Joinery and sheet-metal shops need one person to take panels of up to 250 kg from a stack and lay them on a saw or machine table. Today this takes two people or a forklift. They need a hand-guided vacuum panel lifter on its own floor-standing jib crane. The roof can't carry a crane, and there is no compressed air. Many panels are raw chipboard or MDF, which leak air, and wood dust is everywhere.

A single slip of the hand must not release a panel, and the hoist's emergency stop must not drop it. The set is middle-priced. The maker is a lifting-gear workshop that fabricates and machines. It can't pay back hard tooling, and its lathe and finishing tank take only small work.

| Need | Target or limit |
|---|---|
| Payload | 250 kg, held flat |
| Panels | 1.2 x 0.8 m to 3.0 x 1.5 m |
| Hold at the low-vacuum warning | at least 2 x payload (EN 13155) |
| Power cut | immediate warning; panel held for at least 8 s |
| Working radius from swing axis | 0.8 to 4 m |
| Swing | at least 240 degrees |
| Lift of the panel's top face | floor to at least 1.1 m |
| Hoisting speed | 8 m/min, and 2 m/min for setting down |
| Operator's position | beside a 1.5 m wide panel, with a grip 0.8 to 1.6 m above the floor throughout the lift |
| Hand effort | at most 100 N |
| Overall height | at most 3.5 m |
| Mass of the set | at most 550 kg |
| Supply | 400 V three-phase, 16 A, from a floor outlet at the crane's foot |
| Volume | 120 sets a year |

**Design reasoning**

**What leaking boards and a 4 m reach ask for**

The panel weighs 2.45 kN, so the grip must hold 4.9 kN at the warning level. The lifter adds 1.35 kN, and trolley, hoist and hook about 0.24 kN. The rail therefore carries 4.04 kN at 4 m. The handle must stand 400 N of leaning.

1. **One wide plate at low vacuum.** A leaking board allows flow but little vacuum, so I set the warning at 110 mbar. That needs 4.9 kN / 11 kPa = 0.45 m². Ten 250 mm cups would give it, with 7.9 m of lip to leak. One plate has a bead of about 2.8 m round 0.46 m². The skirt measures 1,010 x 690 and fits the smallest panel. Its lip hangs 8 below the bead, to meet a bowed panel first. Rubber pads on four ribs back the panel.

2. **A side-channel blower with a flywheel.** A vacuum pump has too little flow for chipboard, and an ejector needs compressed air. A reservoir would soon empty through the board. The blower takes 1.5 kW at 2,850 rpm, or 5 Nm. A 310 x 40 steel flywheel brings the rotor to 0.325 kg m². The panel needs only 53 mbar, so even from 110 mbar, on a leaking board, the speed may fall to 69.4%. With drag falling as speed squared, this takes 0.325 x 298 / 5 x (1/0.694 - 1), about 8.5 s. A flywheel 25 thick would give 0.22 kg m² and only about 6 s. A relief valve opens at 150 mbar and cools the blower on airtight panels.

3. **A stiff path from plate to hook.** A 4 mm folded pan carries a 15 mm strip, and a 15 mm steel arch bolts to it. An 18 mm rod eye on the arch's face takes the hook. The empty lifter's centre of gravity lies about 8 behind the eye, so 10 N at the handle keeps it level.

4. **An arm that stays where it is put.** A fixed arm would put the handle too low at the floor or too high at the top of the lift. Mine swings from 20 degrees below level to 30 above. Dry friction linings under disc springs slip at 55 Nm, against 31 Nm of arm weight. A counter-spring would ease raising, but adds parts. The tube is 50 square with a 1.5 wall; 400 N at the handle gives about 105 MPa at the cable hole by the pivot. Two 10 mm heels stiffen the pivot and form the lower stop.

5. **A tied rail.** As a plain cantilever, the aluminium rail (I = 10.1 x 10⁶ mm⁴) would slope 4,040 N x 3,950² / 2EI = 4.5% under load, and the trolley would run away with 180 N. A strut below would cost headroom, so a 20 mm tie runs above, from a 720 high root to 2,900 out. With the rail taken as hinged at its root screws, load and weight ask 17.3 kNm / 0.60 m = 29 kN of the tie, and its M20 thread sees 118 MPa. The rail is set 0.4 degrees up, so that the track stays within an estimated 0.7% of level.

6. **The swing axis off a corner.** An axis in front of one column face would let the boom meet that face's plane on both sides. I place it 65 outside two faces, which gives 270 degrees between rubber buffers. The moment of about 17 kNm becomes 25 kN at each bronze bush, 690 apart. The 250 x 250 x 6 column sees about 55 MPa at its corner, with the boom out along the diagonal. It is 3,356 long, so that the hoist's chain container hangs about 2.1 m above the floor; 0.3 m less would put it at 1.8 m, where a head can strike it.

7. **Trolley and hoist.** Four acetal rollers on 6203 bearings run inside the rail, away from dust. With 125% of the load on one side, each 17 mm axle sees 2.53 kN x 28 mm / 482 mm³ = 147 MPa. The bought 400 kg hoist lifts 3.9 kN; it needs 3.8. Its upper limit is set to keep the grip below 1.6 m. Its wheel turns with 76 Nm, its clutch slips at 125% and its brake is spring-applied.

8. **A valve that rests at grip.** Stopping the blower would release slowly, because of the flywheel. A four-port valve turns 90 degrees to blow the panel off, and a spring returns it to grip. The solenoid gives 0.6 Nm; the vane is symmetrical about its spindle, so air pressure hardly loads it. Release needs two guarded buttons together and a chain pull under 0.5 kN, so nothing is released in the air.

9. **Power that outlives the stop button.** The lifter's supply branches off ahead of the hoist's main contactor, so an emergency stop leaves the vacuum running. A battery sounds the horn when vacuum or mains fail with more than 1.54 kN on the chain. A flat lead on three cable trolleys feeds the hoist, and a coiled lead feeds the lifter. Tow wires and the pendant's strain-relief wire are shorter than their leads, and take the pull. Air hoses have a 38 bore; plate port, vent and relief valve have filters.

**How the pieces are made at 120 sets a year**

- Plates, arch and brackets: laser-cut steel, folded where needed; no press tools. Weldments are powder-coated, with the friction seats masked.
- Rail, upright and silencer housing: extruded aluminium. Their sections give track, screw ports and air ducts for the price of three hollow dies. The rail is too long for the shop's tank and comes anodised.
- Blower casing, cover, impeller and valve body: sand-cast A356, with 1.5 degrees of draft on the outer walls and machining stock on the working faces. The impeller runs 0.3 from the casing, so that gap is set with shims.
- Flywheel: flame-cut from 45 plate, then milled true to 40, because it is too large for the lathe.
- Pivot blocks and tie shoe: sawn aluminium bar, bored or milled.
- Pins, bushes, sleeves and rollers: turned.
- Tie rod: 20 mm round bar, threaded at both ends. At 2.7 m it is too long for the shop's tank, so a plater zinc-coats it.
- Skirt: extruded rubber, mitred and bonded.
- Bought: hoist with pendant, motor, solenoid, relief valve, hoses, cable trolleys, rod eyes, enclosure and electrical gear.

**Order of assembly and service**

1. Weld and coat column, plate, frame and arm.
2. Clamp the skirt under the plate; replacing it takes 20 screws.
3. Build the blower: motor, collar, shims, impeller, flywheel. Balance the rotor, then close the cover and add silencers and valve.
4. Bolt blower and frame to the plate; fit hoses, control box and arm.
5. Anchor the column, pin on the boom and grease both pins through their nipples.
6. Fit the festoon's end clamp and the inner stop, slide cable trolleys and trolley into the rail, fit the outer stop and the cap, then hang the hoist.
7. Hook on the lifter; test vacuum, warning, release and overload near the floor.

**Check against the brief**

- Payload: 3.8 kN on a 3.9 kN hoist, a margin of only 3%. The lifter's weight is an estimate, so the finished lifter must be weighed.
- Panels: the smallest is met. Large thin sheets will droop beyond the plate; the thinnest that stays flat and sealed has to be worked out and tested, and thinner ones need outriggers.
- Leaking boards and dust: not shown; the blower's flow at 110 mbar has to be set against the leak of raw boards, and clogging of the filters tested.
- Hold: not settled: 0.459 m² x 11 kPa = 5.05 kN at 110 mbar against 4.9 leaves only 3% for the vacuum switch's tolerance. It must be chosen or set to warn no lower than 107 mbar; proof load to be tested.
- Power cut: the warning is missed for panels under 1.54 - 1.35 = 0.19 kN, or 19 kg: the horn takes the lifter for empty, and needs another trigger than chain pull. The hold is about 8.5 s estimated on a leaking board at 110 mbar, and about 13 s from 150 mbar; to be tested, with a thicker flywheel if it falls short. The hoist stops too, so the panel can't be lowered and will fall later. The horn tells the operator to stand clear.
- Working radius: met for the hook, 0.7 to 4.0 m. For a panel it is missed close in: at either end of the swing the column stands beside the boom up to 0.32 m out, and its foot farther, so the panel must hang beyond that plus half its width. No cheap change moves the column out of the way, so I ask the buyer: will 1.1 m do there for a 1.5 m wide panel, and 1.35 m low down beside the foot?
- Swing: met, 270 degrees.
- Lift: met, about 1.25 m at full reach with the estimated sag.
- Speed: met, 8 and 2 m/min.
- Operator's position: met; the front bar stays at least 0.92 m from the plate's centre and 0.91 to 1.39 m above the floor. The stop button reaches about 1.64 m at the top.
- Effort: met for raising the arm, (55 + 31) Nm / 0.97 m = 89 N; while the lifter hangs free, this push also tilts it. Pushing the trolley takes an estimated 55 N. When the lifter is turned by 30 degrees a second, the flywheel tilts it with 0.325 x 298 x 0.52 = 50 Nm, or 48 N at the handle. Both, slewing, and the impeller's 0.3 gap during such a turn are to be tested. Pressed down, the arm slips at (55 - 31) Nm / 0.97 m = 25 N. Turned one way, the empty lifter asks for 48 + 10 = 58 N downward, so it tilts unless the arm lies on its lower stop or the turn stays below about 9 degrees a second. This stays open: with a counter-spring for the arm's weight and the linings set to 65 Nm instead of 55, the arm would hold that and slip at 67 N both ways.
- Height: met, 3.41 m.
- Mass: about 525 kg by estimate; the first set must be weighed.
- Supply: met in steady running; blower 3.4 A and hoist 1.8 A. The blower's run-up takes 22 A for about 12 s, to be tested on the 16 A fuse and the overload relay.
- Release and emergency stop: met by the circuit; to be tested.
- Price: not costed.

One more point is unsolved. A panel gripped at its centre hangs 16.5 in front of the eye. That takes 38 N at the handle, less the 10 N by which the empty lifter is heavier behind. Let go, the panel tilts, unless the eye moves about 8 forward. Gripped so that it hangs 30 farther forward, it takes 69 N more; beyond that the 100 N is missed, so the plate needs centring marks.

To the buyer: your answer on the working radius, tests of hold and power cut on leaking boards, a horn that also warns for light panels, and a lifter that stays level when turned or let go still hold up the release.

design.py (build123d, millimetres) builds the pieces and their assembly, and ends with product, the parts list, where each made piece names the folder of its shop programs. Its other words: bodies: what moves as one, the first standing still; joins: how the copies of a body hold; joints: a tree, each at 0 in the pose drawn; stops: copies that meet at the end of a range; couples: gears, screws, belts and cables; cables: drawn only; order: each copy with the way it comes from, and how far; show: about six seconds of the product at work; stands: false if it is held, hung or bolted down; mounted: what a wall, door or bench holds; carries: the load of its use; yearly: how many are made in a year; spec: the ratings, loads, sizes and flows of such a product; drives: what moves each axis; tools: tool points with their payload. Part 1 of 5:

FILE: design.py
"""Hand-guided 250 kg vacuum panel lifter on a chain hoist and a column jib crane, shown erected."""

import math

from build123d import *


UP, DOWN, EAST, WEST, NORTH, SOUTH = (0, 0, 1), (0, 0, -1), (1, 0, 0), (-1, 0, 0), (0, 1, 0), (0, -1, 0)
CUT = Mode.SUBTRACT
PITCH = {3: 0.5, 4: 0.7, 5: 0.8, 6: 1, 8: 1.25, 10: 1.5, 12: 1.75, 16: 2, 20: 2.5}
TAP_DRILL = {3: 2.5, 4: 3.3, 5: 4.2, 6: 5, 8: 6.8, 10: 8.5, 12: 10.2, 16: 14}
CLEAR = {3: 3.4, 4: 4.5, 5: 5.5, 6: 6.6, 8: 9, 10: 11, 12: 13.5}
WASHER, THICK_WASHER = {5: (5.3, 10, 1), 8: (8.4, 16, 1.6), 10: (10.5, 20, 2), 12: (13, 24, 2.5)}, (17, 40, 0, 6)  # ISO 7089, DIN 7349
PIPE_D, PIPE_PITCH, PIPE_CORE, PIPE_THREAD = 41.9, 2.309, 39, 14  # G1 1/4, ISO 228
LEAD_IN = 0.8
FINE = 1.5  # pitch of the glands
PANEL_HOLE, LUG_T = 22.5, 2  # IEC 60947-5-1; an earth lug with its toothed washer


def polar(r, angle):
    return r * math.cos(math.radians(angle)), r * math.sin(math.radians(angle))


def circle_of(d, count, first=0):
    return [polar(d / 2, first + 360 * k / count) for k in range(count)]


def corners(x, y, centre=(0, 0)):
    return [(centre[0] + i * x, centre[1] + j * y) for i in (-1, 1) for j in (-1, 1)]


def level(spots, z):
    return [(x, y, z) for x, y in spots]


# ---- Suction plate (heights from the face of the panel that it holds)
PAN_W, PAN_L, PAN_TOP, PAN_T, PAN_BEND = 580, 900, 47, 4, 4
SKIRT_OUT, SKIRT_T, SKIRT_Z = 55, 3, 8
RIM_Z = SKIRT_Z + SKIRT_T
PAN_CORNER = PAN_T + PAN_BEND
RIM_W, RIM_T, CLAMP_W, CLAMP_T = 40, 8, 20, 5
RIM_X, RIM_Y = PAN_W / 2 - PAN_T - RIM_W, PAN_L / 2 - PAN_T - RIM_W
LIP_ROOT, LIP_DROP, LIP_EDGE = RIM_W + PAN_T, 8, 2  # the lip hangs below the bead, so that it meets a bowed panel first and is sucked flat
LIP_W, BEAD = LIP_ROOT + SKIRT_OUT, (22, 39)  # the bead carries the panel clear of the clamp bars, and encloses 0.46 m2
LONG_SCREWS, SHORT_SCREWS = [150 * (k - 2.5) for k in range(6)], [120 * (k - 1.5) for k in range(4)]
FIT_UP = 0.5  # the gap that a weld closes
LONG_RIM, LONG_CLAMP, SHORT_BAR = PAN_L - 2 * (PAN_T + FIT_UP), 2 * (RIM_Y + CLAMP_W), 2 * (RIM_X - FIT_UP)
SEAL_SCREWS = [(s * (RIM_X + CLAMP_W / 2), y) for s in (-1, 1) for y in LONG_SCREWS] + [(x, s * (RIM_Y + CLAMP_W / 2)) for s in (-1, 1) for x in SHORT_SCREWS]
SINK_5, SINK_8 = 11.2, 17.9  # ISO 10642 heads
RIB_T, RIB_Y, RIB_GAPS, RIB_GAP, RIB_GAP_Z = 5, (-330, -110, 110, 330), (-150, 0, 150), (70, 18), 27
RIB_PAD_L, RIB_PAD_W, RIB_PAD_H, RIB_SOLE = 470, 12, 14, 4
STRIP_W, STRIP_T, STRIP_HOLE, STRIP_HOLES = 100, 15, 10, corners(36, 434)
STRIP_TOP = PAN_TOP + STRIP_T
SUCTION_PORT, SOCKET_HOLE, SOCKET_H = (190, 190), 48.4, 20
SENSE_PORT = (-70, 170)
SOCKET = [(PIPE_CORE / 2, -PAN_T), (23.5, -PAN_T), (24, 0.5 - PAN_T), (24, 0), (34, 0), (34, PAN_T), (27, PAN_T), (27, SOCKET_H - 1), (26, SOCKET_H), (PIPE_CORE / 2, SOCKET_H)]

# ---- Frame
ARCH_T, ARCH_TOP, ARCH_FOOT, ARCH_SHOULDER, ARCH_R = 15, 460, 290, 252, 185
GATE_TOP, GATE_FOOT, GATE_SHOULDER, GATE_R = 358, 195, 148, 70
FOOT_L, FOOT_T, FOOT_BOLT = 85, 10, (35, 272)
FOOT_TOP = STRIP_TOP + FOOT_T
FOOT_BOLTS = corners(*FOOT_BOLT)
STAY_W, STAY_H, STAY_T, STAY_Y = 40, 60, 8, 228
EYE_D, EYE_R, EYE_TOP, EYE_FOOT = 18, 39, 535, 375
EYE_X = -(ARCH_T + EYE_D) / 2
CHEEK_L, CHEEK_H, CHEEK_T, CHEEK_HOLE = 110, 50, 8, 12.5
FRAME_EARTH, BRACKET_EARTH = (245, 190), (495, 495)

# ---- Operator arm (from its pivot)
ARM_X, ARM_Z, ARM_RISE, ARM_SWING = 89, 425, 5, 25
ARM_W, ARM_WALL, ARM_CORNER, ARM_END, ARM_CAP_T = 50, 1.5, 4, 945, 8
STOP_ARM, SLEEVE_D = 46, 22
HEEL_X, HEEL_H, HEEL_T, HORN_ROOT, PLUG_WELD_X, PLUG_WELD_D = (-38, 40), 42, 10, -8, 22, 12
HEEL_SEAT = polar(-STOP_ARM, ARM_SWING - ARM_RISE)  # where the stop sleeve lies in the heel when the arm is lowered
ARM_TAIL = round(polar(STOP_ARM, ARM_RISE + ARM_SWING)[0] - SLEEVE_D / 2, 1)  # meets the stop sleeve when the arm is raised
ARM_SEAT, ARM_FLANGE, GROMMET_HOLE, GROMMETS = 26, 2, 14, (60, 745)
FRICTION = (32.5, 48, 0, 2.5)  # two dry linings on bare steel; the nut is set until they slip at 55 Nm, which takes about 4.5 kN, and the arm weighs 31
DISC_SPRING, SPRING_PAIRS, SPRING_STACK = (12.3, 34, 1.5), 4, 13.6  # 16 high when free: the linings may wear 0.7 before the nut is set again
CHEEK_GAP = ARM_W + 2 * FRICTION[3]  # as the pivot bolt draws it; the cheeks are welded on a spacer 0.1 wider than tube and linings measure
SLEEVE_L = CHEEK_GAP - 1
ARM_BUSH_L = ARM_WALL + HEEL_T
ARM_BUSH = [(11.12, -ARM_FLANGE), (16, -ARM_FLANGE), (16, 0), (13.045, 0), (13.045, ARM_BUSH_L - 1), (12.5, ARM_BUSH_L), (11.12, ARM_BUSH_L)]  # runs dry; its flange is captive behind the cheek
SLEEVE = [(6.25, 0), (SLEEVE_D / 2 - 0.5, 0), (SLEEVE_D / 2, 0.5), (SLEEVE_D / 2, SLEEVE_L - 0.5), (SLEEVE_D / 2 - 0.5, SLEEVE_L), (6.25, SLEEVE_L)]
HANDLE_D, HANDLE_WALL, HANDLE_R = 26, 1.5, 55
HANDLE_HALF = [(ARM_END + ARM_CAP_T + HANDLE_D / 2, 290, 5), (797, 272, 22), (774, 176, 132)]
HANDLE_PATH = [(x, -y, z) for x, y, z in HANDLE_HALF[::-1]] + HANDLE_HALF
PENDANT_EYE, SHACKLE_R = (21, 266), 8
PENDANT_SEAT, PENDANT_TURN, GRIP_R = 100, -10, 19  # length of tube inside the grip; the grip's turn and half width
HEAD_L, HEAD_W, HEAD_H, HEAD_T, HEAD_TILT, HEAD_AT = 96, 140, 68, 1.5, 33, (880, -18)
HEAD_GAP, LID_LIP, LID_SCREW_Z, HEAD_GLAND, HEAD_GLAND_HOLE, CLINCH_HOLE = 0.3, 22, -54, (12, -38), 12.5, 5.4
BUTTONS, BUTTON_GUARD = [(-18, 36), (-18, -8), (20, -26)], 16  # grip, release, release; the guards stand 6 above the release caps

# ---- Blower (z along its shaft from the casing's face, y up)
BLOWER_AT = (-170, -60, 272)
CASE_R, CASE_H, CASE_ROUND, CASE_WEB, SEAM_R, SEAM_Z, SEAM_T = 172, 42, 35, 10, 175, 3, 6
CHANNEL_R, CHANNEL_HALF, CHANNEL_SINK, STRIPPER = 130, 34, 2, 60
FIN_R, FIN_H, FIN_T, FINS, DRAFT = 180, 51, 4, 26, 1.5
LUG_CIRCLE, LUG_D, LUG_H, BOSS_L, STOCK = 356, 15, 22, 60, 3
COVER_SCREWS = circle_of(LUG_CIRCLE, FINS // 2, 90)
SPIGOT_R, BORE_R, BORE_DEPTH, COVER_DEPTH, COVER_WALL, COVER_ROUND = 168, 164, 38, 85, 6, 14
HUB_R, HUB_ROOM, HUB_FLOOR, SPOT_FACE, MOTOR_Z = 77, 69, 28, 15, 40
MOTOR_PILOT, PILOT_DEPTH, MOTOR_BOLTS, SEAL_D = 95, 3, circle_of(115, 4, 45), 40  # IEC 60072 flange B14 FT115
PORT_X, PORT_Y, PORT_D, PORT_FLOOR, PAD_Z, CASE_THREAD = 60, -130, 40, 10, 55, 12
PORTS = [(-PORT_X, PORT_Y), (PORT_X, PORT_Y)]  # outlet, inlet
MUFFLER, MUFFLER_R, MUFFLER_L, MUFFLER_BORE, MUFFLER_VOID, FOAM_BORE = (210, 90), 22, 195, 70, (38, 78), 44
RELIEF_AT, RELIEF_BORE, INLET_FOAM_L = (MUFFLER[0] / 2, PORT_Y, 40), 32, 130  # in the wall of the inlet silencer, ahead of its foam
RELIEF_WALL = MUFFLER[0] / 2 - PORT_X - math.sqrt(MUFFLER_BORE**2 - PIPE_D**2) / 2
TIES = corners(92, 32, (0, PORT_Y))
STUD_WAY = 8  # extruded, with room round the M6 studs for the profile's scatter and twist
LEG_X, LEG_T, TOE_X, TOE_BOLT_X, TOE_BOLTS_Z = 80, 6, 128, 116, (86, 190)
SOLE_Y = FOOT_TOP - BLOWER_AT[2]
SEAT_X, SEAT_W = (-110, 50), 260
SEAT_BOLTS = [(BLOWER_AT[0] + z, BLOWER_AT[1] + s * TOE_BOLT_X) for z in TOE_BOLTS_Z for s in (-1, 1)]
END_PLATE_T, FLANGE_T, FLANGE_H, FLANGE_SCREWS = 15, 6, 18, circle_of(65, 3, 90)
PORT_Z, STUD_L = PAD_Z + MUFFLER_L + END_PLATE_T, 230
PORT_FLANGE = [(PIPE_CORE / 2, 0), (38.5, 0), (39, 0.5), (39, FLANGE_T - 0.5), (38.5, FLANGE_T), (26, FLANGE_T), (26, FLANGE_H - 1), (25, FLANGE_H), (PIPE_CORE / 2, FLANGE_H)]
RUN_GAP, RIM_GAP, WHEEL_BACK, WHEEL_WEB, WHEEL_HUB, POCKET_HALF, BLADES = 0.3, 0.5, 31, 8, 24, 28, 36
LAND_R = 72  # from here to the side channel, 25 wide, the faced impeller seals against the faced casing
WEB_HOLES = circle_of(100, 4, 45)  # they hold the casting to its fixture; the flywheel closes them
SHAFT_D, SHAFT_L, KEY_W, KEY_L, KEYWAY = 24, 52, 8, 40, 15.3  # DIN 6885
SHOULDER_Z, COLLAR_T, SHIM = 7, 6, (25, 36)  # collar and shims spread the screw's 14 kN over the hub, at 30 MPa
SHAFT_END, COLLAR_Z = SHOULDER_Z - SHAFT_L, SHOULDER_Z - COLLAR_T  # the collar's depth under the casing's face is gauged on each blower, and shimmed to leave RUN_GAP
KEY_Z = (SHAFT_END + 2, SHAFT_END + 2 + KEY_L)
COLLAR = [(12.03, 0), (18.5, 0), (19, 0.5), (19, COLLAR_T - 0.5), (18.5, COLLAR_T), (12.4, COLLAR_T), (12.03, COLLAR_T - 0.4)]
FLYWHEEL_D, FLYWHEEL_T, FLYWHEEL_RECESS, PRESSURE_T = 310, 40, (42, 23), 6
FLYWHEEL_Z = -WHEEL_BACK - FLYWHEEL_T
PRESSURE_Z, BALANCE_HOLES = FLYWHEEL_Z + FLYWHEEL_RECESS[1], circle_of(270, 12)
PRESSURE_PLATE = [(4.5, 0), (19.5, 0), (20, 0.5), (20, PRESSURE_T - 0.5), (19.5, PRESSURE_T), (SINK_8 / 2, PRESSURE_T), (4.5, PRESSURE_T - SINK_8 / 2 + 4.5)]

# ---- Reversing valve (z along its spindle)
VALVE_X, VALVE_LEAN, VANE_REST = 242, 25, -45  # at rest the vane joins the plate to the loop hose, and the blower's outlet to the vent
VALVE_W, VALVE_CORNER, VALVE_BORE, VALVE_H, VALVE_BOSS, VALVE_REACH, VALVE_THREAD = 90, 18, 74, 34, 56, 78, 18
VALVE_SCREWS, VALVE_LID_T, VALVE_SPIGOT, BONNET_TOP, VALVE_BUSH = circle_of(94, 4, 45), 8, 8, 63, 14
VALVE_PIN, CLOCK_D, CLOCK_L, CLOCK_DEPTH = polar(43, 25), 4, 10, 5.5  # one pin in each face: bonnet and cover fit one way only
COVER_PIN = (VALVE_PIN[0], -VALVE_PIN[1])
NOSE_D, NOSE_L, SOLENOID_SCREWS, SOLENOID_PEG, SOLENOID_SEAT = 24, 4, circle_of(44, 2), (0, 22), 45  # pilot, two screws from inside and a peg fix the solenoid's stops to the ports
ROOM_H = VALVE_H - VALVE_SPIGOT
RING_GROOVE = (70.8, 2.8, ROOM_H + 3)  # root, width and start, for an O-ring 70 x 2
VALVE_PLUG = [(VALVE_BORE / 2 - 0.55, ROOM_H), (VALVE_BORE / 2 - 0.05, ROOM_H + 1), (VALVE_BORE / 2 - 0.05, VALVE_H)]
LID_TOP = VALVE_H + VALVE_LID_T
VALVE_COVER = [(0, VALVE_H), (VALVE_BUSH / 2, VALVE_H), (VALVE_BUSH / 2, ROOM_H), *VALVE_PLUG, (55.5, VALVE_H), (56, VALVE_H + 0.5), (56, LID_TOP - 1), (55, LID_TOP), (0, LID_TOP)]
BONNET = [(VALVE_BUSH / 2, ROOM_H), *VALVE_PLUG, (57, VALVE_H), (57, LID_TOP), (41, LID_TOP), (39, BONNET_TOP - 5), (34, BONNET_TOP),
          (NOSE_D / 2 + 0.5, BONNET_TOP), (NOSE_D / 2, BONNET_TOP - 0.5), (NOSE_D / 2, BONNET_TOP - NOSE_L), (VALVE_BUSH / 2, BONNET_TOP - NOSE_L)]
VALVE_SCREW_THREAD = 10
VANE_W, VANE_H, VANE_T, VANE_SCREWS, VANE_HOLE = VALVE_BORE - 0.4, ROOM_H - 0.1, 4, (-14, 14), 4.1
SPINDLE_TOP, SPINDLE_FLAT, TANG_W, TANG_DEPTH = 43, 2 * ROOM_H, 4, 6
SPINDLE = [(0, -33), (5.5, -33), (5.97, -32.5), (5.97, -VANE_H), (8, -VANE_H), (8, VANE_H), (5.97, VANE_H), (5.97, SPINDLE_TOP - 0.5), (5.5, SPINDLE_TOP), (0, SPINDLE_TOP)]
NIPPLE_L = VALVE_X - VALVE_REACH - BLOWER_AT[0] - PORT_Z - FLANGE_H + 2 * PIPE_THREAD
ELBOW_LEG, ELBOW_COLLAR, ELBOW_TAIL, HOSE_BORE, HOSE_CUFF, HOSE_RIB, HOSE_PITCH = 48, 38, 32, 38, 44, 48, 10

# ---- Control box and its carrier
CARRIER_Y, CARRIER_Z, CARRIER_T, CARRIER_LIP, CARRIER_R = (140, 495), (215, 440), 4, 44, 25
CARRIER_BOLTS, GAUGE_AT = [(172, 395), (215, 290)], (272, 400)
BRACKET_Y, BRACKET_Z, BRACKET_T, BRACKET_LIP = (315, 515), (215, 526), 3, 110
BOX_BACK = BRACKET_T - ARCH_T / 2
BOX_Y, BOX_Z, BOX_W, BOX_H, BOX_BASE, BOX_DEPTH, BOX_WALL = 415, 328, 180, 254, 85, 180, 3
BOX_SCREWS, BOX_POSTS = corners(62, 83), corners(80, 117)
BOX_RAILS, RAIL_Z, BOX_RAIL_L, BOX_RAIL_SCREWS = [(12, 50), (42, -50)], 9, (146, 84), (58, 33)
BOX_GLANDS = [(-58, 40), (-33, 40), (-8, 40), (-8, 68), (-58, 68), (-33, 68)]  # solenoid, head, sensing tube, earth, motor, mains
HORN_AT, HANDLE_AT, SWITCH_AT, CORE_CLEAR = (86, 57), (25, -50), (42, -107), 10
SWITCH_EARS, SWITCH_EAR_T, SHAFT_SQUARE, KNOB_STEM, SHAFT_ENGAGED = ((-21, 0), (21, 0)), 3, 6, 8, 15
BOARD, BOARD_T, BOARD_AT, BOARD_HOLES = (66, 76), 1.6, (-50, -35), corners(29, 34)
BOARD_TERMINALS = [(x + s * 2.54, y) for y in (31, -31) for x in (-15, 0, 15) for s in (-1, 1)]  # 24 V, battery, motor switch; warning loop, load switch, horn
INLET_AT, INLET_H, INLET_SCREWS = (52, 440), 49, corners(39, 28)
LOOM_Y, LOOM_Z, LOOM_LEADS, PLATE_TIE = 440, 423, (9, 6), (173, -123)  # the leads of motor and head run under the carrier's lip and down its back
CABLE_TIE_BASE, CABLE_TIE_BAND = (16, 3), (4, 1)

# ---- Column
COLUMN_W, COLUMN_WALL, COLUMN_CORNER, COLUMN_L = 250, 6, 12, 3356  # hangs the chain container above head height
BASE_W, PLATE_T, ANCHOR_D, SUPPLY_HOLE = 750, 20, 18, 60
ANCHORS, JACK_D, JACKS = corners(340, 250) + corners(250, 340), 16, corners(352, 352)  # for M16 floor anchors and levelling screws
GUSSET_W, GUSSET_H, GUSSET_T, GUSSET_NOTCH, GUSSET_TIP, GUSSET_ARC = 300, 490, 10, 100, 14, 680
GUSSET_ROOT = (COLUMN_W / 2 - COLUMN_CORNER) * math.sqrt(2) + COLUMN_CORNER
SLEW_OFF, LUG_R, PLATE_MARGIN, PLATE_SPACING = COLUMN_W / 2 + 65, 60, 15, 750
TOP_PLATE_Z = PLATE_T + COLUMN_L
LOW_PLATE_Z = TOP_PLATE_Z - PLATE_SPACING
ISOLATOR_Z, ISOLATOR_HOLE, ISOLATOR_SCREWS, OUTLET_Z = 1360, 50, corners(36, 36), 2356
PIN_D, PIN_HEAD, PIN_L, PIN_SCREWS = 40, 8, 54, circle_of(66, 3, 135)
PIVOT_PIN = [(0, -PIN_HEAD), (44, -PIN_HEAD), (45, 1 - PIN_HEAD), (45, -0.5), (44.5, 0), (19.97, 0), (19.97, PIN_L - 2), (19, PIN_L), (0, PIN_L)]
GREASE_Z, GREASE_HOLE, NIPPLE_THREAD = 38, 3, 8  # from a nipple in the head to a groove in the middle of the bush
GREASE_GROOVE = (PIN_D - 2, 4, GREASE_Z - 2)

# ---- Boom (x out from the slew axis, z from its underside)
BOOM_W, BOOM_H, BOOM_END, BOOM_WALL, SLOT_W, TRACK_Z, TRACK_TOP = 100, 135, 4280, 4, 24, 12, 70
BOOM_RISE = 0.4  # the tip stands 30 high, so that the track stays within 0.7% of level from no load to 250 kg at full reach
RISE = Pos(BOOM_W / 2, 0, 0) * Rot(0, -BOOM_RISE, 0) * Pos(-BOOM_W / 2, 0, 0)
ROOT_BEVEL = math.tan(math.radians(BOOM_RISE))
BOOM_PORTS, BOOM_GROOVES, BOOM_RIB, BOOM_ROOF = (91, 115), (18, BOOM_H - 18), (33, 20, 20), 14  # ribs: centre, width and depth
BLOCK_T, UPRIGHT_L, UPRIGHT_FRONT, UPRIGHT_PORTS = 30, 660, 10, corners(36, 36)
BUSH_SEAT, THRUST_T, KEY_HOLE, BLOCK_SINK = 48, 4, 20, 13
PIVOT_BUSH = [(20.06, -THRUST_T), (31.5, -THRUST_T), (32, 0.5 - THRUST_T), (32, 0), (24.045, 0), (24.045, BLOCK_T - 2), (23.4, BLOCK_T - 1), (20.06, BLOCK_T - 1)]  # greased
BOOM_Z, ROOT_H = LOW_PLATE_Z + PLATE_T + THRUST_T, UPRIGHT_L + 2 * BLOCK_T
EAR_END, EAR_GAP, EAR_ROOT, EAR_R, EAR_CHAMFER, TIE_PIN_X, TIE_PIN_D = 112, 21, 60, 8.5, 12, 88, 16
CLEVIS_PIN = [(0, -55), (7.3, -55), (7.97, -54), (7.97, 54), (7.3, 55), (0, 55)]
CLEVIS_GROOVES = [(12, 1.35, -BOOM_W / 2 - 1.75), (12, 1.35, BOOM_W / 2 + 0.4)]  # DIN 6799 12
TIE_X, SHOE_X, SHOE_H, SHOE_PIN, SHOE_ROOT = 2900, (-55, 125), 45, 24, 30
SHOE_SCREWS, SHOE_DOWEL = [(x, s * BOOM_RIB[0]) for x in (-35, 50, 106) for s in (-1, 1)], (78, 0)
DOWEL_D, DOWEL_L, DOWEL_DEPTH = 25, 60, 17  # one dowel takes the tie's 29 kN along the rail, so that no pitch has to match
TIE_D, TIE_EYE, TIE_THREAD, TIE_ENGAGED = 20, 115, 70, 30
TIE_TOP, TIE_FOOT = Vector(TIE_PIN_X, 0, ROOT_H - BLOCK_T / 2), (RISE * Pos(TIE_X, 0, BOOM_H + SHOE_PIN)).position
TIE_L = round((TIE_FOOT - TIE_TOP).length - 2 * (TIE_EYE - TIE_ENGAGED))
CAP_T, SIDE_HOLE_AT, SIDE_HOLE = 5, (100, 95), 5
STOP_L, STOP_W, STOP_H, STOP_SCREWS, BUFFER_D, BUFFER_L, BUFFER_Z, BUFFER_STUD = 65, 20, 30, (25, 55), 20, 25, -18, 10
SLEW_STOP, SLEW_STOP_Z, SLEW_BUFFER = (60, 50, 80), TRACK_TOP + 2, (50, 40, 10, 16)  # behind the column, level with the rail's web; buffer: across, long, stud
FLAT_LEAD = (5, 15)  # 4 x 1.5
END_CLAMP_X, END_CLAMP_STEM, END_CLAMP_SCREWS, CLEAT_X, CLEAT_Z = (172, 240), 222, (181, 196), (204, 222), -75  # the cleat reaches back under the bearing plate, and leaves the screws free
TOW_HOLE, TOW_Z, TOW_X, CLAMP_TOW_DROP = 4, -14, (222, 27, -132), 32  # for the tow wire: in end clamp, cable trolley and trolley plate

# ---- Trolley, hoist and hook
TROLLEY_X, TROLLEY_IN, TROLLEY_OUT = 2000, 700, 4000
TROLLEY_HALF, TROLLEY_T, AXLE_X, ROLLER_D, ROLLER_W, ROLLER_Y, RACE_Y = 140, 10, 95, 56, 24, 21, 27
AXLE_D, AXLE_Z = 17, TRACK_Z + ROLLER_D / 2  # 147 MPa when side pull puts 125% of the load on two rollers
RACE_D, RACE_W, INNER_RACE = 40, 12, 24.4  # bearing 6203
STOP_FACES = [(TROLLEY_IN - TROLLEY_HALF - BUFFER_L, -1), (TROLLEY_OUT + TROLLEY_HALF + BUFFER_L, 1)]  # place, and the way the block lies from it
ROLLER_HUB = TROLLEY_T / 2 + 1 - ROLLER_Y  # meets the plate before the roller can leave its bearing
ROLLER = [(16.5, ROLLER_HUB), (19.5, ROLLER_HUB), (20.5, ROLLER_HUB + 1), (20.5, 0), (ROLLER_D / 2 - 1, 0), (ROLLER_D / 2, 1), (ROLLER_D / 2, ROLLER_W - 1), (ROLLER_D / 2 - 1, ROLLER_W),
          (RACE_D / 2 + 0.5, ROLLER_W), (RACE_D / 2 - 0.045, ROLLER_W - 1), (RACE_D / 2 - 0.045, RACE_Y - ROLLER_Y), (16.5, RACE_Y - ROLLER_Y)]
CLIP_Y, AXLE_END = RACE_Y + RACE_W + 0.2, 43
AXLE = [(0, -AXLE_END), (AXLE_D / 2 - 0.5, -AXLE_END), (AXLE_D / 2 + 0.005, 1 - AXLE_END), (AXLE_D / 2 + 0.005, AXLE_END - 1), (AXLE_D / 2 - 0.5, AXLE_END), (0, AXLE_END)]
AXLE_GROOVES = [(16.2, 1.1, -CLIP_Y - 1.1), (16.2, 1.1, CLIP_Y)]  # DIN 471 17
SPACER = [(AXLE_D / 2 + 0.1, 0), (11.5, 0), (11.5, RACE_Y - TROLLEY_T / 2), (AXLE_D / 2 + 0.1, RACE_Y - TROLLEY_T / 2)]
HANGER_T, HANGER_BOLTS, LOAD_PIN_Z, LOAD_PIN_D, LOAD_PIN_L = 6, [(-105, -21), (105, -21)], -55, 24, 56
HANGER_IN = TROLLEY_T / 2 + WASHER[10][2]  # a washer under each hanger leaves the hoist's eye 2 free on each side
HANGER_OUT = HANGER_IN + HANGER_T
PIN_BODY = 2 * HANGER_OUT + 1  # the nut seats on its shoulder, and leaves the fork free
LOAD_PIN = [(0, -6), (16, -6), (17, -5), (17, 0), (11.9, 0), (11.9, PIN_BODY - 0.5), (11.4, PIN_BODY), (8, PIN_BODY), (8, LOAD_PIN_L - 1.5), (6.5, LOAD_PIN_L), (0, LOAD_PIN_L)]
CARRIAGE_L, CROSSHEAD_Z, SADDLE_D, SADDLE_W = 100, (-38, -32), 50, 70  # the bodies meet while the leads on their saddles are 40 apart
SADDLE_Z = CROSSHEAD_Z[0] - FLAT_LEAD[0] - SADDLE_D / 2
FESTOON = [(TROLLEY_IN - TROLLEY_HALF - (k - 0.5) * CARRIAGE_L, (4 - k) / 4) for k in (3, 2, 1)]  # place when bunched, 20 short of the end clamp; share of the trolley's travel
SADDLE_SCREWS, SADDLE_BOSS = [(0, -27), (0, 27)], (SADDLE_Z + 12, SADDLE_Z + SADDLE_D / 2 - 1)
HOIST_X, HOIST_H, HOIST_R, HOIST_EYE = (-145, 95), 150, 22, 125
HOIST_EYE_BORE = 28  # it hangs loose on the load pin
CHAIN_WIRE, CHAIN_PITCH, SPROCKET_R = 5, 15.3, 19.5  # EN 818-7
PINION, GEAR, MODULES = 12, 80, (1, 1.25)
LAY_X = SPROCKET_R - MODULES[1] * (PINION + GEAR) / 2
ROTOR_X = LAY_X - MODULES[0] * (PINION + GEAR) / 2
LOAD_POINT = (RISE * Pos(TROLLEY_X, 0, LOAD_PIN_Z)).position
HOIST_Z = BOOM_Z + LOAD_POINT.Z - HOIST_EYE
HOOK_BOWL, HOOK_WIRE, HOOK_BLOCK_Z, HOOK_BLOCK_H = 15, 22, 62, 83  # DIN 15400
SEAL_Z, LIFT, CHAIN_SLACK = 20, 1270, 30  # the hoist's upper limit is set to keep the grip below 1.6 m
LOWER = SEAL_Z + round((TROLLEY_OUT - TROLLEY_X) * ROOT_BEVEL) + CHAIN_SLACK  # it stands on the floor with a slack chain, under the boom's raised tip too
HOOK_Z = SEAL_Z + EYE_TOP - EYE_D + HOOK_BOWL


# ---- Features that the pieces share
def on(point, way=UP, x=None):
    return Plane(point, x_dir=x, z_dir=way)


def at(point, way=UP, x=None):
    return on(point, way, x).location


def outline(points):
    """A polygon; a third number rounds that corner."""
    with BuildSketch() as shape:
        Polygon(*[p[:2] for p in points], align=None)
        for x, y, r in (p for p in points if len(p) == 3):
            fillet(shape.vertices().sort_by_distance((x, y, 0))[0], r)
    return shape.sketch


def rectangle(xs, ys, r=0):
    return outline([(x, y, r) if r else (x, y) for x, y in ((xs[0], ys[0]), (xs[1], ys[0]), (xs[1], ys[1]), (xs[0], ys[1]))])


def span(size, centre=0):
    return centre - size / 2, centre + size / 2


def pad(sketch, z0, z1, plane=Plane.XY, mode=Mode.ADD, taper=0):
    extrude(plane.offset(z0) * sketch, abs(z1 - z0), dir=plane.z_dir * math.copysign(1, z1 - z0), taper=taper, mode=mode)


def block(xs, ys, zs, r=0, plane=Plane.XY, mode=Mode.ADD):
    pad(rectangle(xs, ys, r), *zs, plane, mode)


def disc(d, z0, z1, spots=((0, 0),), plane=Plane.XY, mode=Mode.ADD):
    with BuildSketch() as rounds, Locations(*spots):
        Circle(d / 2)
    pad(rounds.sketch, z0, z1, plane, mode)


def bore(d, z0, z1, spots=((0, 0),), plane=Plane.XY):
    disc(d, z0, z1, spots, plane, CUT)


def hexagon(flats, z0, z1, plane=Plane.XY, mode=Mode.ADD):
    pad(outline(circle_of(flats / math.cos(math.pi / 6), 6)), z0, z1, plane, mode)


def turned(profile, plane=Plane.XY, mode=Mode.ADD):
    """Revolves (radius, z) points about the plane's z axis."""
    revolve(plane.location * Rot(90, 0, 0) * outline(profile), Axis(plane.origin, plane.z_dir), mode=mode)


def ring(inner, outer, z0, z1, plane=Plane.XY, mode=Mode.ADD):
    turned([(inner / 2, z0), (outer / 2, z0), (outer / 2, z1), (inner / 2, z1)], plane, mode)


def lead_in(d, z, way=UP):
    """A chamfer at the mouth of a bore, in a face that looks along way."""
    turned([(0, 0), (d / 2 + LEAD_IN, 0), (d / 2 - 1, -LEAD_IN - 1), (0, -LEAD_IN - 1)], on((0, 0, z), way), CUT)


def groove(root, width, start):
    ring(root, root + 20, start, start + width, mode=CUT)


def drill_depth(m, depth):
    return depth + 3 * PITCH[m]


def tapped(m, depth, points, way=UP):
    """Blind threads into a face that looks along way."""
    core, end = TAP_DRILL[m] / 2, -drill_depth(m, depth)
    for point in points:
        turned([(0, 0), (m / 2, 0), (m / 2, -depth), (core, -depth), (core, end), (0, end - 0.6 * core)], on(point, way), CUT)


def blind(d, depth, points, way=UP):
    """Drilled holes into a face that looks along way."""
    for point in points:
        turned([(0, 0), (d / 2, 0), (d / 2, -depth), (0, -depth - 0.3 * d)], on(point, way), CUT)


def countersunk(m, head, spots, t):
    for x, y in spots:
        turned([(0, 0), (CLEAR[m] / 2, 0), (CLEAR[m] / 2, t - (head - CLEAR[m]) / 2), (head / 2, t), (0, t)], on((x, y, 0)), CUT)


def channel(width, depth, t):
    """A U of sheet, open toward -y, with an inner radius of one thickness."""
    w = width / 2
    return outline([(-w, -depth), (-w, 0, 2 * t), (w, 0, 2 * t), (w, -depth), (w - t, -depth), (w - t, -t, t), (t - w, -t, t), (t - w, -depth)])


def flanged(height, lip, t):
    """An L of sheet: the web rises along x = 0 to t, the lip runs toward +x at its top."""
    return outline([(0, 0), (t, 0), (t, height - t, t), (lip, height - t), (lip, height), (0, height, 2 * t)])


def lathe_piece(profile, grooves=()):
    with BuildPart() as piece:
        turned(profile)
        for sizes in grooves:
            groove(*sizes)
    return piece.part


# ---- Where the units stand: erected and plugged together, as they work
LIFTER = Pos(0, 0, SEAL_Z)
ARM = LIFTER * Pos(ARM_X, 0, ARM_Z) * Rot(0, -ARM_RISE, 0)
HEAD = ARM * Pos(HEAD_AT[0], (ARM_W + HEAD_W) / 2, HEAD_AT[1]) * Rot(0, HEAD_TILT, 0)
HORN_WAY = (Vector(HANDLE_PATH[0]) - Vector(HANDLE_PATH[1])).normalized()
PENDANT = ARM * at(Vector(HANDLE_PATH[0]) - HORN_WAY * PENDANT_SEAT, HORN_WAY, Vector(EAST) - HORN_WAY * HORN_WAY.X) * Rot(0, 0, PENDANT_TURN)
BLOWER = LIFTER * at(BLOWER_AT, EAST, NORTH)
VALVE = LIFTER * Pos(VALVE_X, BLOWER_AT[1] - PORT_X, BLOWER_AT[2] + PORT_Y) * Rot(-VALVE_LEAN, 0, 0)
VANE = VALVE * Rot(0, 0, VANE_REST)
RELIEF_PORT = BLOWER * Pos(0, 0, PAD_Z) * at(RELIEF_AT, EAST, UP)
BOX = LIFTER * at((BOX_BACK, BOX_Y, BOX_Z), EAST, NORTH)
INLET = LIFTER * Pos(*INLET_AT, BRACKET_Z[1])
GAUGE = LIFTER * at((-ARCH_T / 2, *GAUGE_AT), EAST, NORTH)
HOOK = Pos(EYE_X, 0, HOOK_Z)
HOIST = at((EYE_X, 0, HOIST_Z), SOUTH, EAST)
BOOM = Pos(EYE_X, LOAD_POINT.X, BOOM_Z) * Rot(0, 0, -90)
RAIL = BOOM * RISE
SHOE = RAIL * Pos(TIE_X, 0, BOOM_H)
TROLLEY = RAIL * Pos(TROLLEY_X, 0, 0)
COLUMN = Pos(EYE_X - SLEW_OFF, LOAD_POINT.X + SLEW_OFF, 0)
STOP_BACK, STOP_FACE = (COLUMN_W + SLEW_STOP[0]) / 2, SLEW_OFF - BOOM_W / 2 - SLEW_BUFFER[1]
SLEW_STOPS = [COLUMN * Pos(0, 0, BOOM_Z + SLEW_STOP_Z) * place for place in (at((-STOP_BACK, -STOP_FACE, 0), SOUTH, WEST), at((STOP_FACE, STOP_BACK, 0), EAST, NORTH))]
ISOLATOR = COLUMN * at((COLUMN_W / 2, 0, ISOLATOR_Z), EAST, NORTH)
PINS = [COLUMN * at((SLEW_OFF, -SLEW_OFF, LOW_PLATE_Z), UP, EAST), COLUMN * at((SLEW_OFF, -SLEW_OFF, TOP_PLATE_Z + PLATE_T), DOWN, SOUTH)]
TIE_WAY = (TIE_FOOT - TIE_TOP).normalized()
TIE_ENDS = [BOOM * at(TIE_TOP, TIE_WAY, NORTH), BOOM * at(TIE_FOOT, -TIE_WAY, NORTH)]
CLEVISES = [BOOM * Pos(TIE_TOP), SHOE * Pos(0, 0, SHOE_PIN)]
CARRIAGES = [RAIL * Pos(x + share * (TROLLEY_X - TROLLEY_IN), 0, 0) for x, share in FESTOON]
STOPS = [RAIL * at((x, 0, TRACK_TOP), UP, (s, 0, 0)) for x, s in STOP_FACES]
EARTHS = [COLUMN * at((COLUMN_WALL - COLUMN_W / 2, 0, ISOLATOR_Z), EAST, NORTH), LIFTER * at((ARCH_T / 2, *FRAME_EARTH), EAST, NORTH), LIFTER * at((-ARCH_T / 2, *BRACKET_EARTH), WEST, SOUTH)]  # on bare metal
WHEELS = [TROLLEY * at((x, 0, AXLE_Z), (0, s, 0)) for x in (-AXLE_X, AXLE_X) for s in (-1, 1)]
ELBOWS = [  # valve to loop, loop to blower inlet, valve to plate hose, hose to plate
    VALVE * at((VALVE_REACH + ELBOW_LEG, 0, 0), EAST, (0, *polar(1, 103))),
    BLOWER * Pos(*PORTS[1], PORT_Z + FLANGE_H + ELBOW_LEG) * Rot(0, 0, 112),
    VALVE * at((0, VALVE_REACH + ELBOW_LEG, 0), NORTH, (polar(1, 8)[0], 0, polar(1, 8)[1])),
    LIFTER * Pos(*SUCTION_PORT, PAN_TOP + SOCKET_H + ELBOW_LEG) * Rot(0, 0, -12),
]
LOOP_HOSE, PLATE_HOSE = (270, 270), (165, 150)  # how far each hose bows out from its two ends
CARRIER_BACK = -ARCH_T / 2 - CARRIER_T
LOOM_TIES = [LIFTER * at((CARRIER_BACK, y, z), WEST, run) for y, z, run in ((225, LOOM_Z, NORTH), (LOOM_Y, 340, DOWN), (LOOM_Y, 235, DOWN))]
LEAD_TIE = LIFTER * at((*PLATE_TIE, PAN_TOP), UP, (-1, 1, 0))


# ---- Suction plate
def make_suction_pan():
    """Folded from one sheet; the top is at z = 0."""
    depth = PAN_TOP - RIM_Z
    with BuildPart() as pan:
        pad(channel(PAN_W, depth, PAN_T), *span(PAN_L - 2 * PAN_CORNER), Plane.XZ)
        pad(channel(PAN_L, depth, PAN_T), *span(PAN_W - 2 * PAN_CORNER), Plane.YZ)
        bore(SOCKET_HOLE, -PAN_T, 0, [SUCTION_PORT])
        bore(5, -PAN_T, 0, [SENSE_PORT])
    return pan.part


def make_pan_corner():
    """Closes a corner of the pan for the seal weld."""
    with BuildPart() as corner:
        block(span(PAN_CORNER), span(PAN_CORNER), (0, PAN_TOP - RIM_Z))
    return corner.part


def rim_bar(length, screws):
    with BuildPart() as bar:
        block(span(length), span(RIM_W), (0, RIM_T))
        bore(5, 0, RIM_T, [(x, (CLAMP_W - RIM_W) / 2) for x in screws])
    return bar.part


def make_long_rim_bar():
    """Notched round the pan's corners, so that the skirt has an unbroken seat."""
    with BuildPart() as bar:
        add(rim_bar(LONG_RIM, LONG_SCREWS))
        for s in (-1, 1):
            block(span(2 * PAN_BEND, s * LONG_RIM / 2), span(2 * (PAN_BEND + FIT_UP), RIM_W / 2), (0, RIM_T), mode=CUT)
    return bar.part


def make_short_rim_bar():
    return rim_bar(SHORT_BAR, SHORT_SCREWS)


def clamp_bar(length, screws):
    with BuildPart() as bar:
        block(span(length), span(CLAMP_W), (0, CLAMP_T))
        countersunk(5, SINK_5, [(x, 0) for x in screws], CLAMP_T)
    return bar.part


def make_long_clamp_bar():
    return clamp_bar(LONG_CLAMP, LONG_SCREWS)


def make_short_clamp_bar():
    return clamp_bar(SHORT_BAR, SHORT_SCREWS)


def make_pan_rib():
    """Stiffens the pan and backs the panel through a rubber pad; the air passes through its windows."""
    reach, foot = PAN_W / 2 - PAN_CORNER - 2, RIM_X - 6
    half = [(foot, RIB_SOLE, 3), (foot, RIM_Z + RIM_T), (reach, RIM_Z + RIM_T), (reach, PAN_TOP - PAN_T)]
    with BuildPart() as rib:
        pad(outline(half + [(-p[0], *p[1:]) for p in half[::-1]]), 0, RIB_T)
        for x in RIB_GAPS:
            block(span(RIB_GAP[0], x), span(RIB_GAP[1], RIB_GAP_Z), (0, RIB_T), 6, mode=CUT)
    return rib.part


def skirt_section():
    """From the inside outward: the foot that is clamped, the bead and the sealing lip."""
    return outline([(0, SKIRT_Z), (BEAD[0], SKIRT_Z), (BEAD[0] + 2, 0, 2), (BEAD[1] - 2, 0, 2), (BEAD[1], SKIRT_Z), (LIP_ROOT, SKIRT_Z),
                    (LIP_W, -LIP_DROP), (LIP_W, LIP_EDGE - LIP_DROP), (LIP_ROOT + 1, RIM_Z, 4), (0, RIM_Z)])


def skirt(half, screws):
    """A length of the rubber profile, mitred and bonded to its neighbours."""
    with BuildPart() as seal:
        pad(skirt_section(), *span(2 * (half + LIP_W)), Plane.YZ)
        for s in (-1, 1):
            pad(outline([(s * half, 0), (s * (half + LIP_W), 0), (s * (half + LIP_W), LIP_W)][::s]), -LIP_DROP, RIM_Z, mode=CUT)
        bore(CLEAR[5], SKIRT_Z, RIM_Z, [(x, CLAMP_W / 2) for x in screws])
    return seal.part


def make_long_skirt():
    return skirt(RIM_Y, LONG_SCREWS)


def make_short_skirt():
    return skirt(RIM_X, SHORT_SCREWS)


def make_strip():
    with BuildPart() as strip:
        block(span(STRIP_W), span(PAN_L), (0, STRIP_T))
        bore(STRIP_HOLE, 0, STRIP_T, STRIP_HOLES)
        bore(12, 0, STRIP_T, FOOT_BOLTS)
    return strip.part


def make_blower_seat():
    with BuildPart() as seat:
        block(SEAT_X, span(SEAT_W, BLOWER_AT[1]), (0, FOOT_T), 4)
        bore(8, 0, FOOT_T, SEAT_BOLTS)
    return seat.part


def make_suction_socket():
    with BuildPart() as socket:
        turned(SOCKET)
        bore(PIPE_D, -PAN_T, SOCKET_H)
    return socket.part


# ---- Frame
def make_arch():
    half = [(GATE_SHOULDER, GATE_TOP, GATE_R), (GATE_FOOT, FOOT_TOP), (ARCH_FOOT, FOOT_TOP), (ARCH_SHOULDER, ARCH_TOP, ARCH_R)]
    with BuildPart() as arch:
        pad(outline(half + [(-p[0], *p[1:]) for p in half[::-1]]), 0, ARCH_T)
        bore(8, 0, ARCH_T, CARRIER_BOLTS)
        bore(6, 0, ARCH_T, [FRAME_EARTH])
    return arch.part


def make_frame_foot():
    with BuildPart() as foot:
        block(span(STRIP_W), (ARCH_FOOT - FOOT_L, ARCH_FOOT), (0, FOOT_T), 3)
        bore(CLEAR[12], 0, FOOT_T, [p for p in FOOT_BOLTS if p[1] > 0])
    return foot.part


def make_foot_stay():
    with BuildPart() as stay:
        pad(outline([(6, 0), (STAY_W, 0), (STAY_W, STAY_H / 2), (STAY_W / 2, STAY_H), (0, STAY_H), (0, 6)]), 0, STAY_T)
    return stay.part


CHEEK_HOLES = [(ARM_X, 0), (ARM_X - STOP_ARM, 0)]


def make_cheek():
    with BuildPart() as cheek:
        end = ARCH_T / 2 + CHEEK_L
        pad(outline([(ARCH_T / 2, -CHEEK_H / 2), (end, -CHEEK_H / 2, 5), (end, CHEEK_H / 2, 5), (ARCH_T / 2, CHEEK_H / 2)]), 0, CHEEK_T)
        bore(CHEEK_HOLE, 0, CHEEK_T, CHEEK_HOLES)
    return cheek.part


def make_lifting_eye():
    spring = EYE_TOP - EYE_D / 2 - EYE_R
    with BuildPart() as eye:
        with BuildLine() as path:
            Line((0, -EYE_R, EYE_FOOT), (0, -EYE_R, spring))
            ThreePointArc((0, -EYE_R, spring), (0, 0, spring + EYE_R), (0, EYE_R, spring))
            Line((0, EYE_R, spring), (0, EYE_R, EYE_FOOT))
        with BuildSketch(on((0, -EYE_R, EYE_FOOT))):
            Circle(EYE_D / 2)
        sweep(path=path.wire())
    return eye.part


# ---- Operator arm
def make_arm():
    with BuildPart() as arm:
        with BuildSketch(Plane.YZ.offset(-ARM_TAIL)):
            RectangleRounded(ARM_W, ARM_W, ARM_CORNER)
            RectangleRounded(ARM_W - 2 * ARM_WALL, ARM_W - 2 * ARM_WALL, ARM_CORNER - ARM_WALL, mode=CUT)
        extrude(amount=ARM_TAIL + ARM_END)
        bore(ARM_SEAT, *span(ARM_W), plane=Plane.XZ)
        bore(PLUG_WELD_D, *span(ARM_W), [(PLUG_WELD_X, 0)], Plane.XZ)  # filled by the heels' plug welds
        bore(GROMMET_HOLE, -ARM_W / 2, 0, [(x, 0) for x in GROMMETS])
    return arm.part


def make_arm_heel():
    """Doubles the tube's wall at the pivot; its horn is hollowed to the stop sleeve, and bears on the tube's end."""
    (back, front), half, sole = HEEL_X, HEEL_H / 2, -ARM_W / 2
    with BuildPart() as heel:
        pad(outline([(front, -half), (front, half), (-ARM_TAIL, half), (-ARM_TAIL, HORN_ROOT), (back, sole), (-ARM_TAIL, sole), (-ARM_TAIL, -half)]), 0, HEEL_T)
        bore(SLEEVE_D, 0, HEEL_T, [HEEL_SEAT])
        bore(ARM_SEAT, 0, HEEL_T)
    return heel.part


def make_arm_cap():
    with BuildPart() as cap:
        block(span(ARM_W), span(ARM_W), (0, ARM_CAP_T), ARM_CORNER)
    return cap.part


def make_arm_bush():
    return lathe_piece(ARM_BUSH)


def make_arm_sleeve():
    """On a bolt's plain shank between the cheeks, with end play: one is the arm's journal, the other its stop."""
    return lathe_piece(SLEEVE)


def make_handle():
    with BuildPart() as handle:
        with BuildLine() as path:
            FilletPolyline(*HANDLE_PATH, radius=HANDLE_R)
        with BuildSketch(on(HANDLE_PATH[0], HORN_WAY)):
            Circle(HANDLE_D / 2)
            Circle(HANDLE_D / 2 - HANDLE_WALL, mode=CUT)
        sweep(path=path.wire())
    return handle.part

def make_operator_head():
    """A folded box, open below; the end walls reach across the corners."""
    bend = 2 * HEAD_T
    with BuildPart() as head:
        pad(channel(HEAD_L, HEAD_H, HEAD_T), *span(HEAD_W - 2 * bend), Plane.XZ)
        pad(channel(HEAD_W, HEAD_H, HEAD_T), *span(HEAD_L - 2 * bend), Plane.YZ)
        for side in (-1, 1):
            block(span(HEAD_L), span(HEAD_T, side * (HEAD_W - HEAD_T) / 2), (-HEAD_H, -bend - HEAD_T))
        bore(PANEL_HOLE, -HEAD_T, 0, BUTTONS)
        bore(HEAD_GLAND_HOLE, 0, HEAD_W, [HEAD_GLAND], Plane.XZ)
        bore(CLEAR[4], *span(HEAD_L), [(0, LID_SCREW_Z)], Plane.YZ)
    return head.part


def make_head_cover():
    with BuildPart() as cover:
        pad(channel(HEAD_L - 2 * HEAD_T, LID_LIP, HEAD_T), *span(HEAD_W - 2 * HEAD_T - 2 * HEAD_GAP), Plane.XZ)
        bore(CLINCH_HOLE, *span(HEAD_L), [(0, -HEAD_H - LID_SCREW_Z)], Plane.YZ)
    return cover.part


# ---- Blower; the patternmaker rounds the inside corners of all patterns to R2, which the shapes leave out
SLOPE = math.tan(math.radians(DRAFT))
FIN_ANGLES = [90 + 360 * k / FINS for k in range(FINS)]


def fin(profile, root, tip):
    """A radial cooling fin along +x, which thins by the draft from z = root to z = tip."""
    thick = FIN_T / 2 + abs(tip - root) * SLOPE
    with BuildPart() as blade:
        pad(outline(profile), -2 * thick, 2 * thick, Plane.XZ)
        pad(outline([(-thick, root), (thick, root), (FIN_T / 2, tip), (-FIN_T / 2, tip)]), 0, 2 * FIN_R, Plane.YZ, Mode.INTERSECT)
    return blade.part


def side_channel():
    """The air's way from port to port; the stripper stays between its ends."""
    first = STRIPPER / 2 - 90
    with BuildPart() as way:
        with BuildSketch(Plane.XZ.rotated((0, 0, first))), Locations((CHANNEL_R, -CHANNEL_SINK)):
            Circle(CHANNEL_HALF - 1)
        revolve(axis=Axis.Z, revolution_arc=360 - STRIPPER)
        with Locations(*level([polar(CHANNEL_R, first), polar(CHANNEL_R, 180 - first)], -CHANNEL_SINK)):
            Sphere(CHANNEL_HALF, rotation=(0, 0, 90))
    return way.part


def boss(angle, root, tip):
    """A lug for a cover screw, which thins by the draft from z = root to z = tip."""
    grow = abs(tip - root) * SLOPE
    pad(rectangle((CASE_R - 14, LUG_CIRCLE / 2 + LUG_D / 2 + grow), span(LUG_D + 2 * grow), LUG_D / 2 + grow - 0.5), root, tip, Plane.XY.rotated((0, 0, angle)), taper=DRAFT)


def casing_outside():
    """As the pattern has it, with stock on the joint face, the motor's face and the pad."""
    inner, lean = 2 * CHANNEL_R - CASE_R, CASE_H * SLOPE
    with BuildPart() as casing:
        turned([(0, -STOCK), (SEAM_R + 0.1, -STOCK), (SEAM_R - 0.3, SEAM_Z + SEAM_T), (CASE_R, SEAM_Z + SEAM_T), (CASE_R - lean, CASE_H, CASE_ROUND - 4),
                (inner + lean + 4, CASE_H, CASE_ROUND - 10), (inner + 4, CASE_WEB + 4, 3), (HUB_R + 1, CASE_WEB + 4, 3), (HUB_R, MOTOR_Z + STOCK), (0, MOTOR_Z + STOCK)])
        blade = fin([(HUB_R - 2, -STOCK), (FIN_R, -STOCK), (FIN_R - FIN_H * SLOPE, FIN_H, CASE_ROUND + 6), (inner + 12, FIN_H, 30), (HUB_R - 2, HUB_FLOOR)], -STOCK, FIN_H)
        add([blade.rotate(Axis.Z, a) for a in FIN_ANGLES if abs(a - 270) > 48])
        for angle in FIN_ANGLES[::2]:
            boss(angle, -STOCK, LUG_H)
        pad(rectangle(span(MUFFLER[0] + 4), span(MUFFLER[1] + 4, PORT_Y), MUFFLER_R + 2), -STOCK, PAD_Z + STOCK, taper=DRAFT)
        pad(rectangle(span(70), (PORT_Y, 16 - HUB_R)), CASE_WEB, MOTOR_Z - 6, taper=DRAFT)
    return casing.part


def casing_room():
    with BuildPart() as room:
        add(side_channel())
        turned([(0, -2 * STOCK), (HUB_ROOM + 0.5, -2 * STOCK), (HUB_ROOM - 0.5, HUB_FLOOR - STOCK, 3), (0, HUB_FLOOR - STOCK)])
    return room.part


def make_blower_casing():
    with BuildPart() as casing:
        add(casing_outside())
        add(casing_room(), mode=CUT)
        bore(3 * FIN_R, -STOCK, 0)
        bore(3 * FIN_R, PAD_Z, PAD_Z + STOCK)
        ring(2 * SPIGOT_R - 0.1, 3 * FIN_R, 0, SEAM_Z, mode=CUT)
        bore(2 * HUB_R + 2, MOTOR_Z, PAD_Z)
        bore(SPOT_FACE, 0, HUB_FLOOR, MOTOR_BOLTS)
        bore(MOTOR_PILOT, MOTOR_Z - PILOT_DEPTH, MOTOR_Z)
        bore(SEAL_D, 0, MOTOR_Z)
        lead_in(MOTOR_PILOT, MOTOR_Z)
        lead_in(SEAL_D, MOTOR_Z - PILOT_DEPTH)
        bore(CLEAR[8], 0, MOTOR_Z, MOTOR_BOLTS)
        bore(PORT_D, PORT_FLOOR, PAD_Z, PORTS)
        tapped(6, CASE_THREAD, level(COVER_SCREWS, SEAM_Z), DOWN)
        tapped(6, CASE_THREAD, level(TIES, PAD_Z))
    return casing.part


def cover_outside():
    """As the pattern has it, with stock on the rim and the back."""
    top, low, lean = SEAM_Z + STOCK, 6 - COVER_DEPTH, COVER_DEPTH * SLOPE
    with BuildPart() as cover:
        turned([(0, -COVER_DEPTH - STOCK), (CASE_R - lean, -COVER_DEPTH - STOCK, COVER_ROUND), (CASE_R, SEAM_Z - SEAM_T), (SEAM_R - 0.2, SEAM_Z - SEAM_T), (SEAM_R + 0.1, top), (0, top)])
        blade = fin([(CASE_R - 6, top), (FIN_R, top), (FIN_R - lean, low, 3), (CASE_R - 6, low)], top, low)
        add([blade.rotate(Axis.Z, a) for a in FIN_ANGLES[1::2]])
        for angle in FIN_ANGLES[::2]:
            boss(angle, top, SEAM_Z - BOSS_L)
    return cover.part


def cover_room():
    floor = COVER_WALL - COVER_DEPTH
    return lathe_piece([(0, SEAM_Z + 2 * STOCK), (BORE_R - 2, SEAM_Z + 2 * STOCK), (BORE_R - 2 - COVER_DEPTH * SLOPE, floor, COVER_ROUND - 6), (0, floor)])


def make_blower_cover():
    with BuildPart() as cover:
        add(cover_outside())
        add(cover_room(), mode=CUT)
        bore(3 * FIN_R, SEAM_Z, SEAM_Z + STOCK)
        bore(3 * FIN_R, -COVER_DEPTH - STOCK, -COVER_DEPTH)
        bore(2 * SPIGOT_R, -RUN_GAP, SEAM_Z)
        bore(2 * BORE_R, -BORE_DEPTH, 0)
        lead_in(2 * SPIGOT_R, SEAM_Z)
        bore(CLEAR[6], SEAM_Z - BOSS_L, SEAM_Z, COVER_SCREWS)
    return cover.part


def impeller_outside():
    """As the pattern has it, with stock on both faces and the rim."""
    top, back, rim = STOCK - RUN_GAP, -WHEEL_BACK - STOCK, BORE_R - RIM_GAP + STOCK
    return lathe_piece([(0, back), (CHANNEL_R + 10, back, 10), (rim - 0.4, -12), (rim, top), (0, top)])


def impeller_room():
    """The pockets between the blades, and the recess round the hub."""
    inner, web = CHANNEL_R - POCKET_HALF - 7, WHEEL_WEB - WHEEL_BACK
    with BuildPart() as room:
        with Locations((0, 0, 2)):
            Torus(CHANNEL_R, POCKET_HALF)
        blade = fin([(inner, -WHEEL_BACK), (BORE_R, -WHEEL_BACK), (BORE_R, WHEEL_BACK), (inner, WHEEL_BACK)], -WHEEL_BACK, 4)
        add([blade.rotate(Axis.Z, 360 * (k + 0.5) / BLADES) for k in range(BLADES)], mode=CUT)
        turned([(LAND_R, 2 * STOCK), (LAND_R - 2, web, 5), (WHEEL_HUB + 2, web, 5), (WHEEL_HUB, 2 * STOCK)])
    return room.part


def keyed_bore(z0, z1):
    bore(SHAFT_D, z0, z1)
    block((0, KEYWAY), span(KEY_W), (z0, z1), mode=CUT)
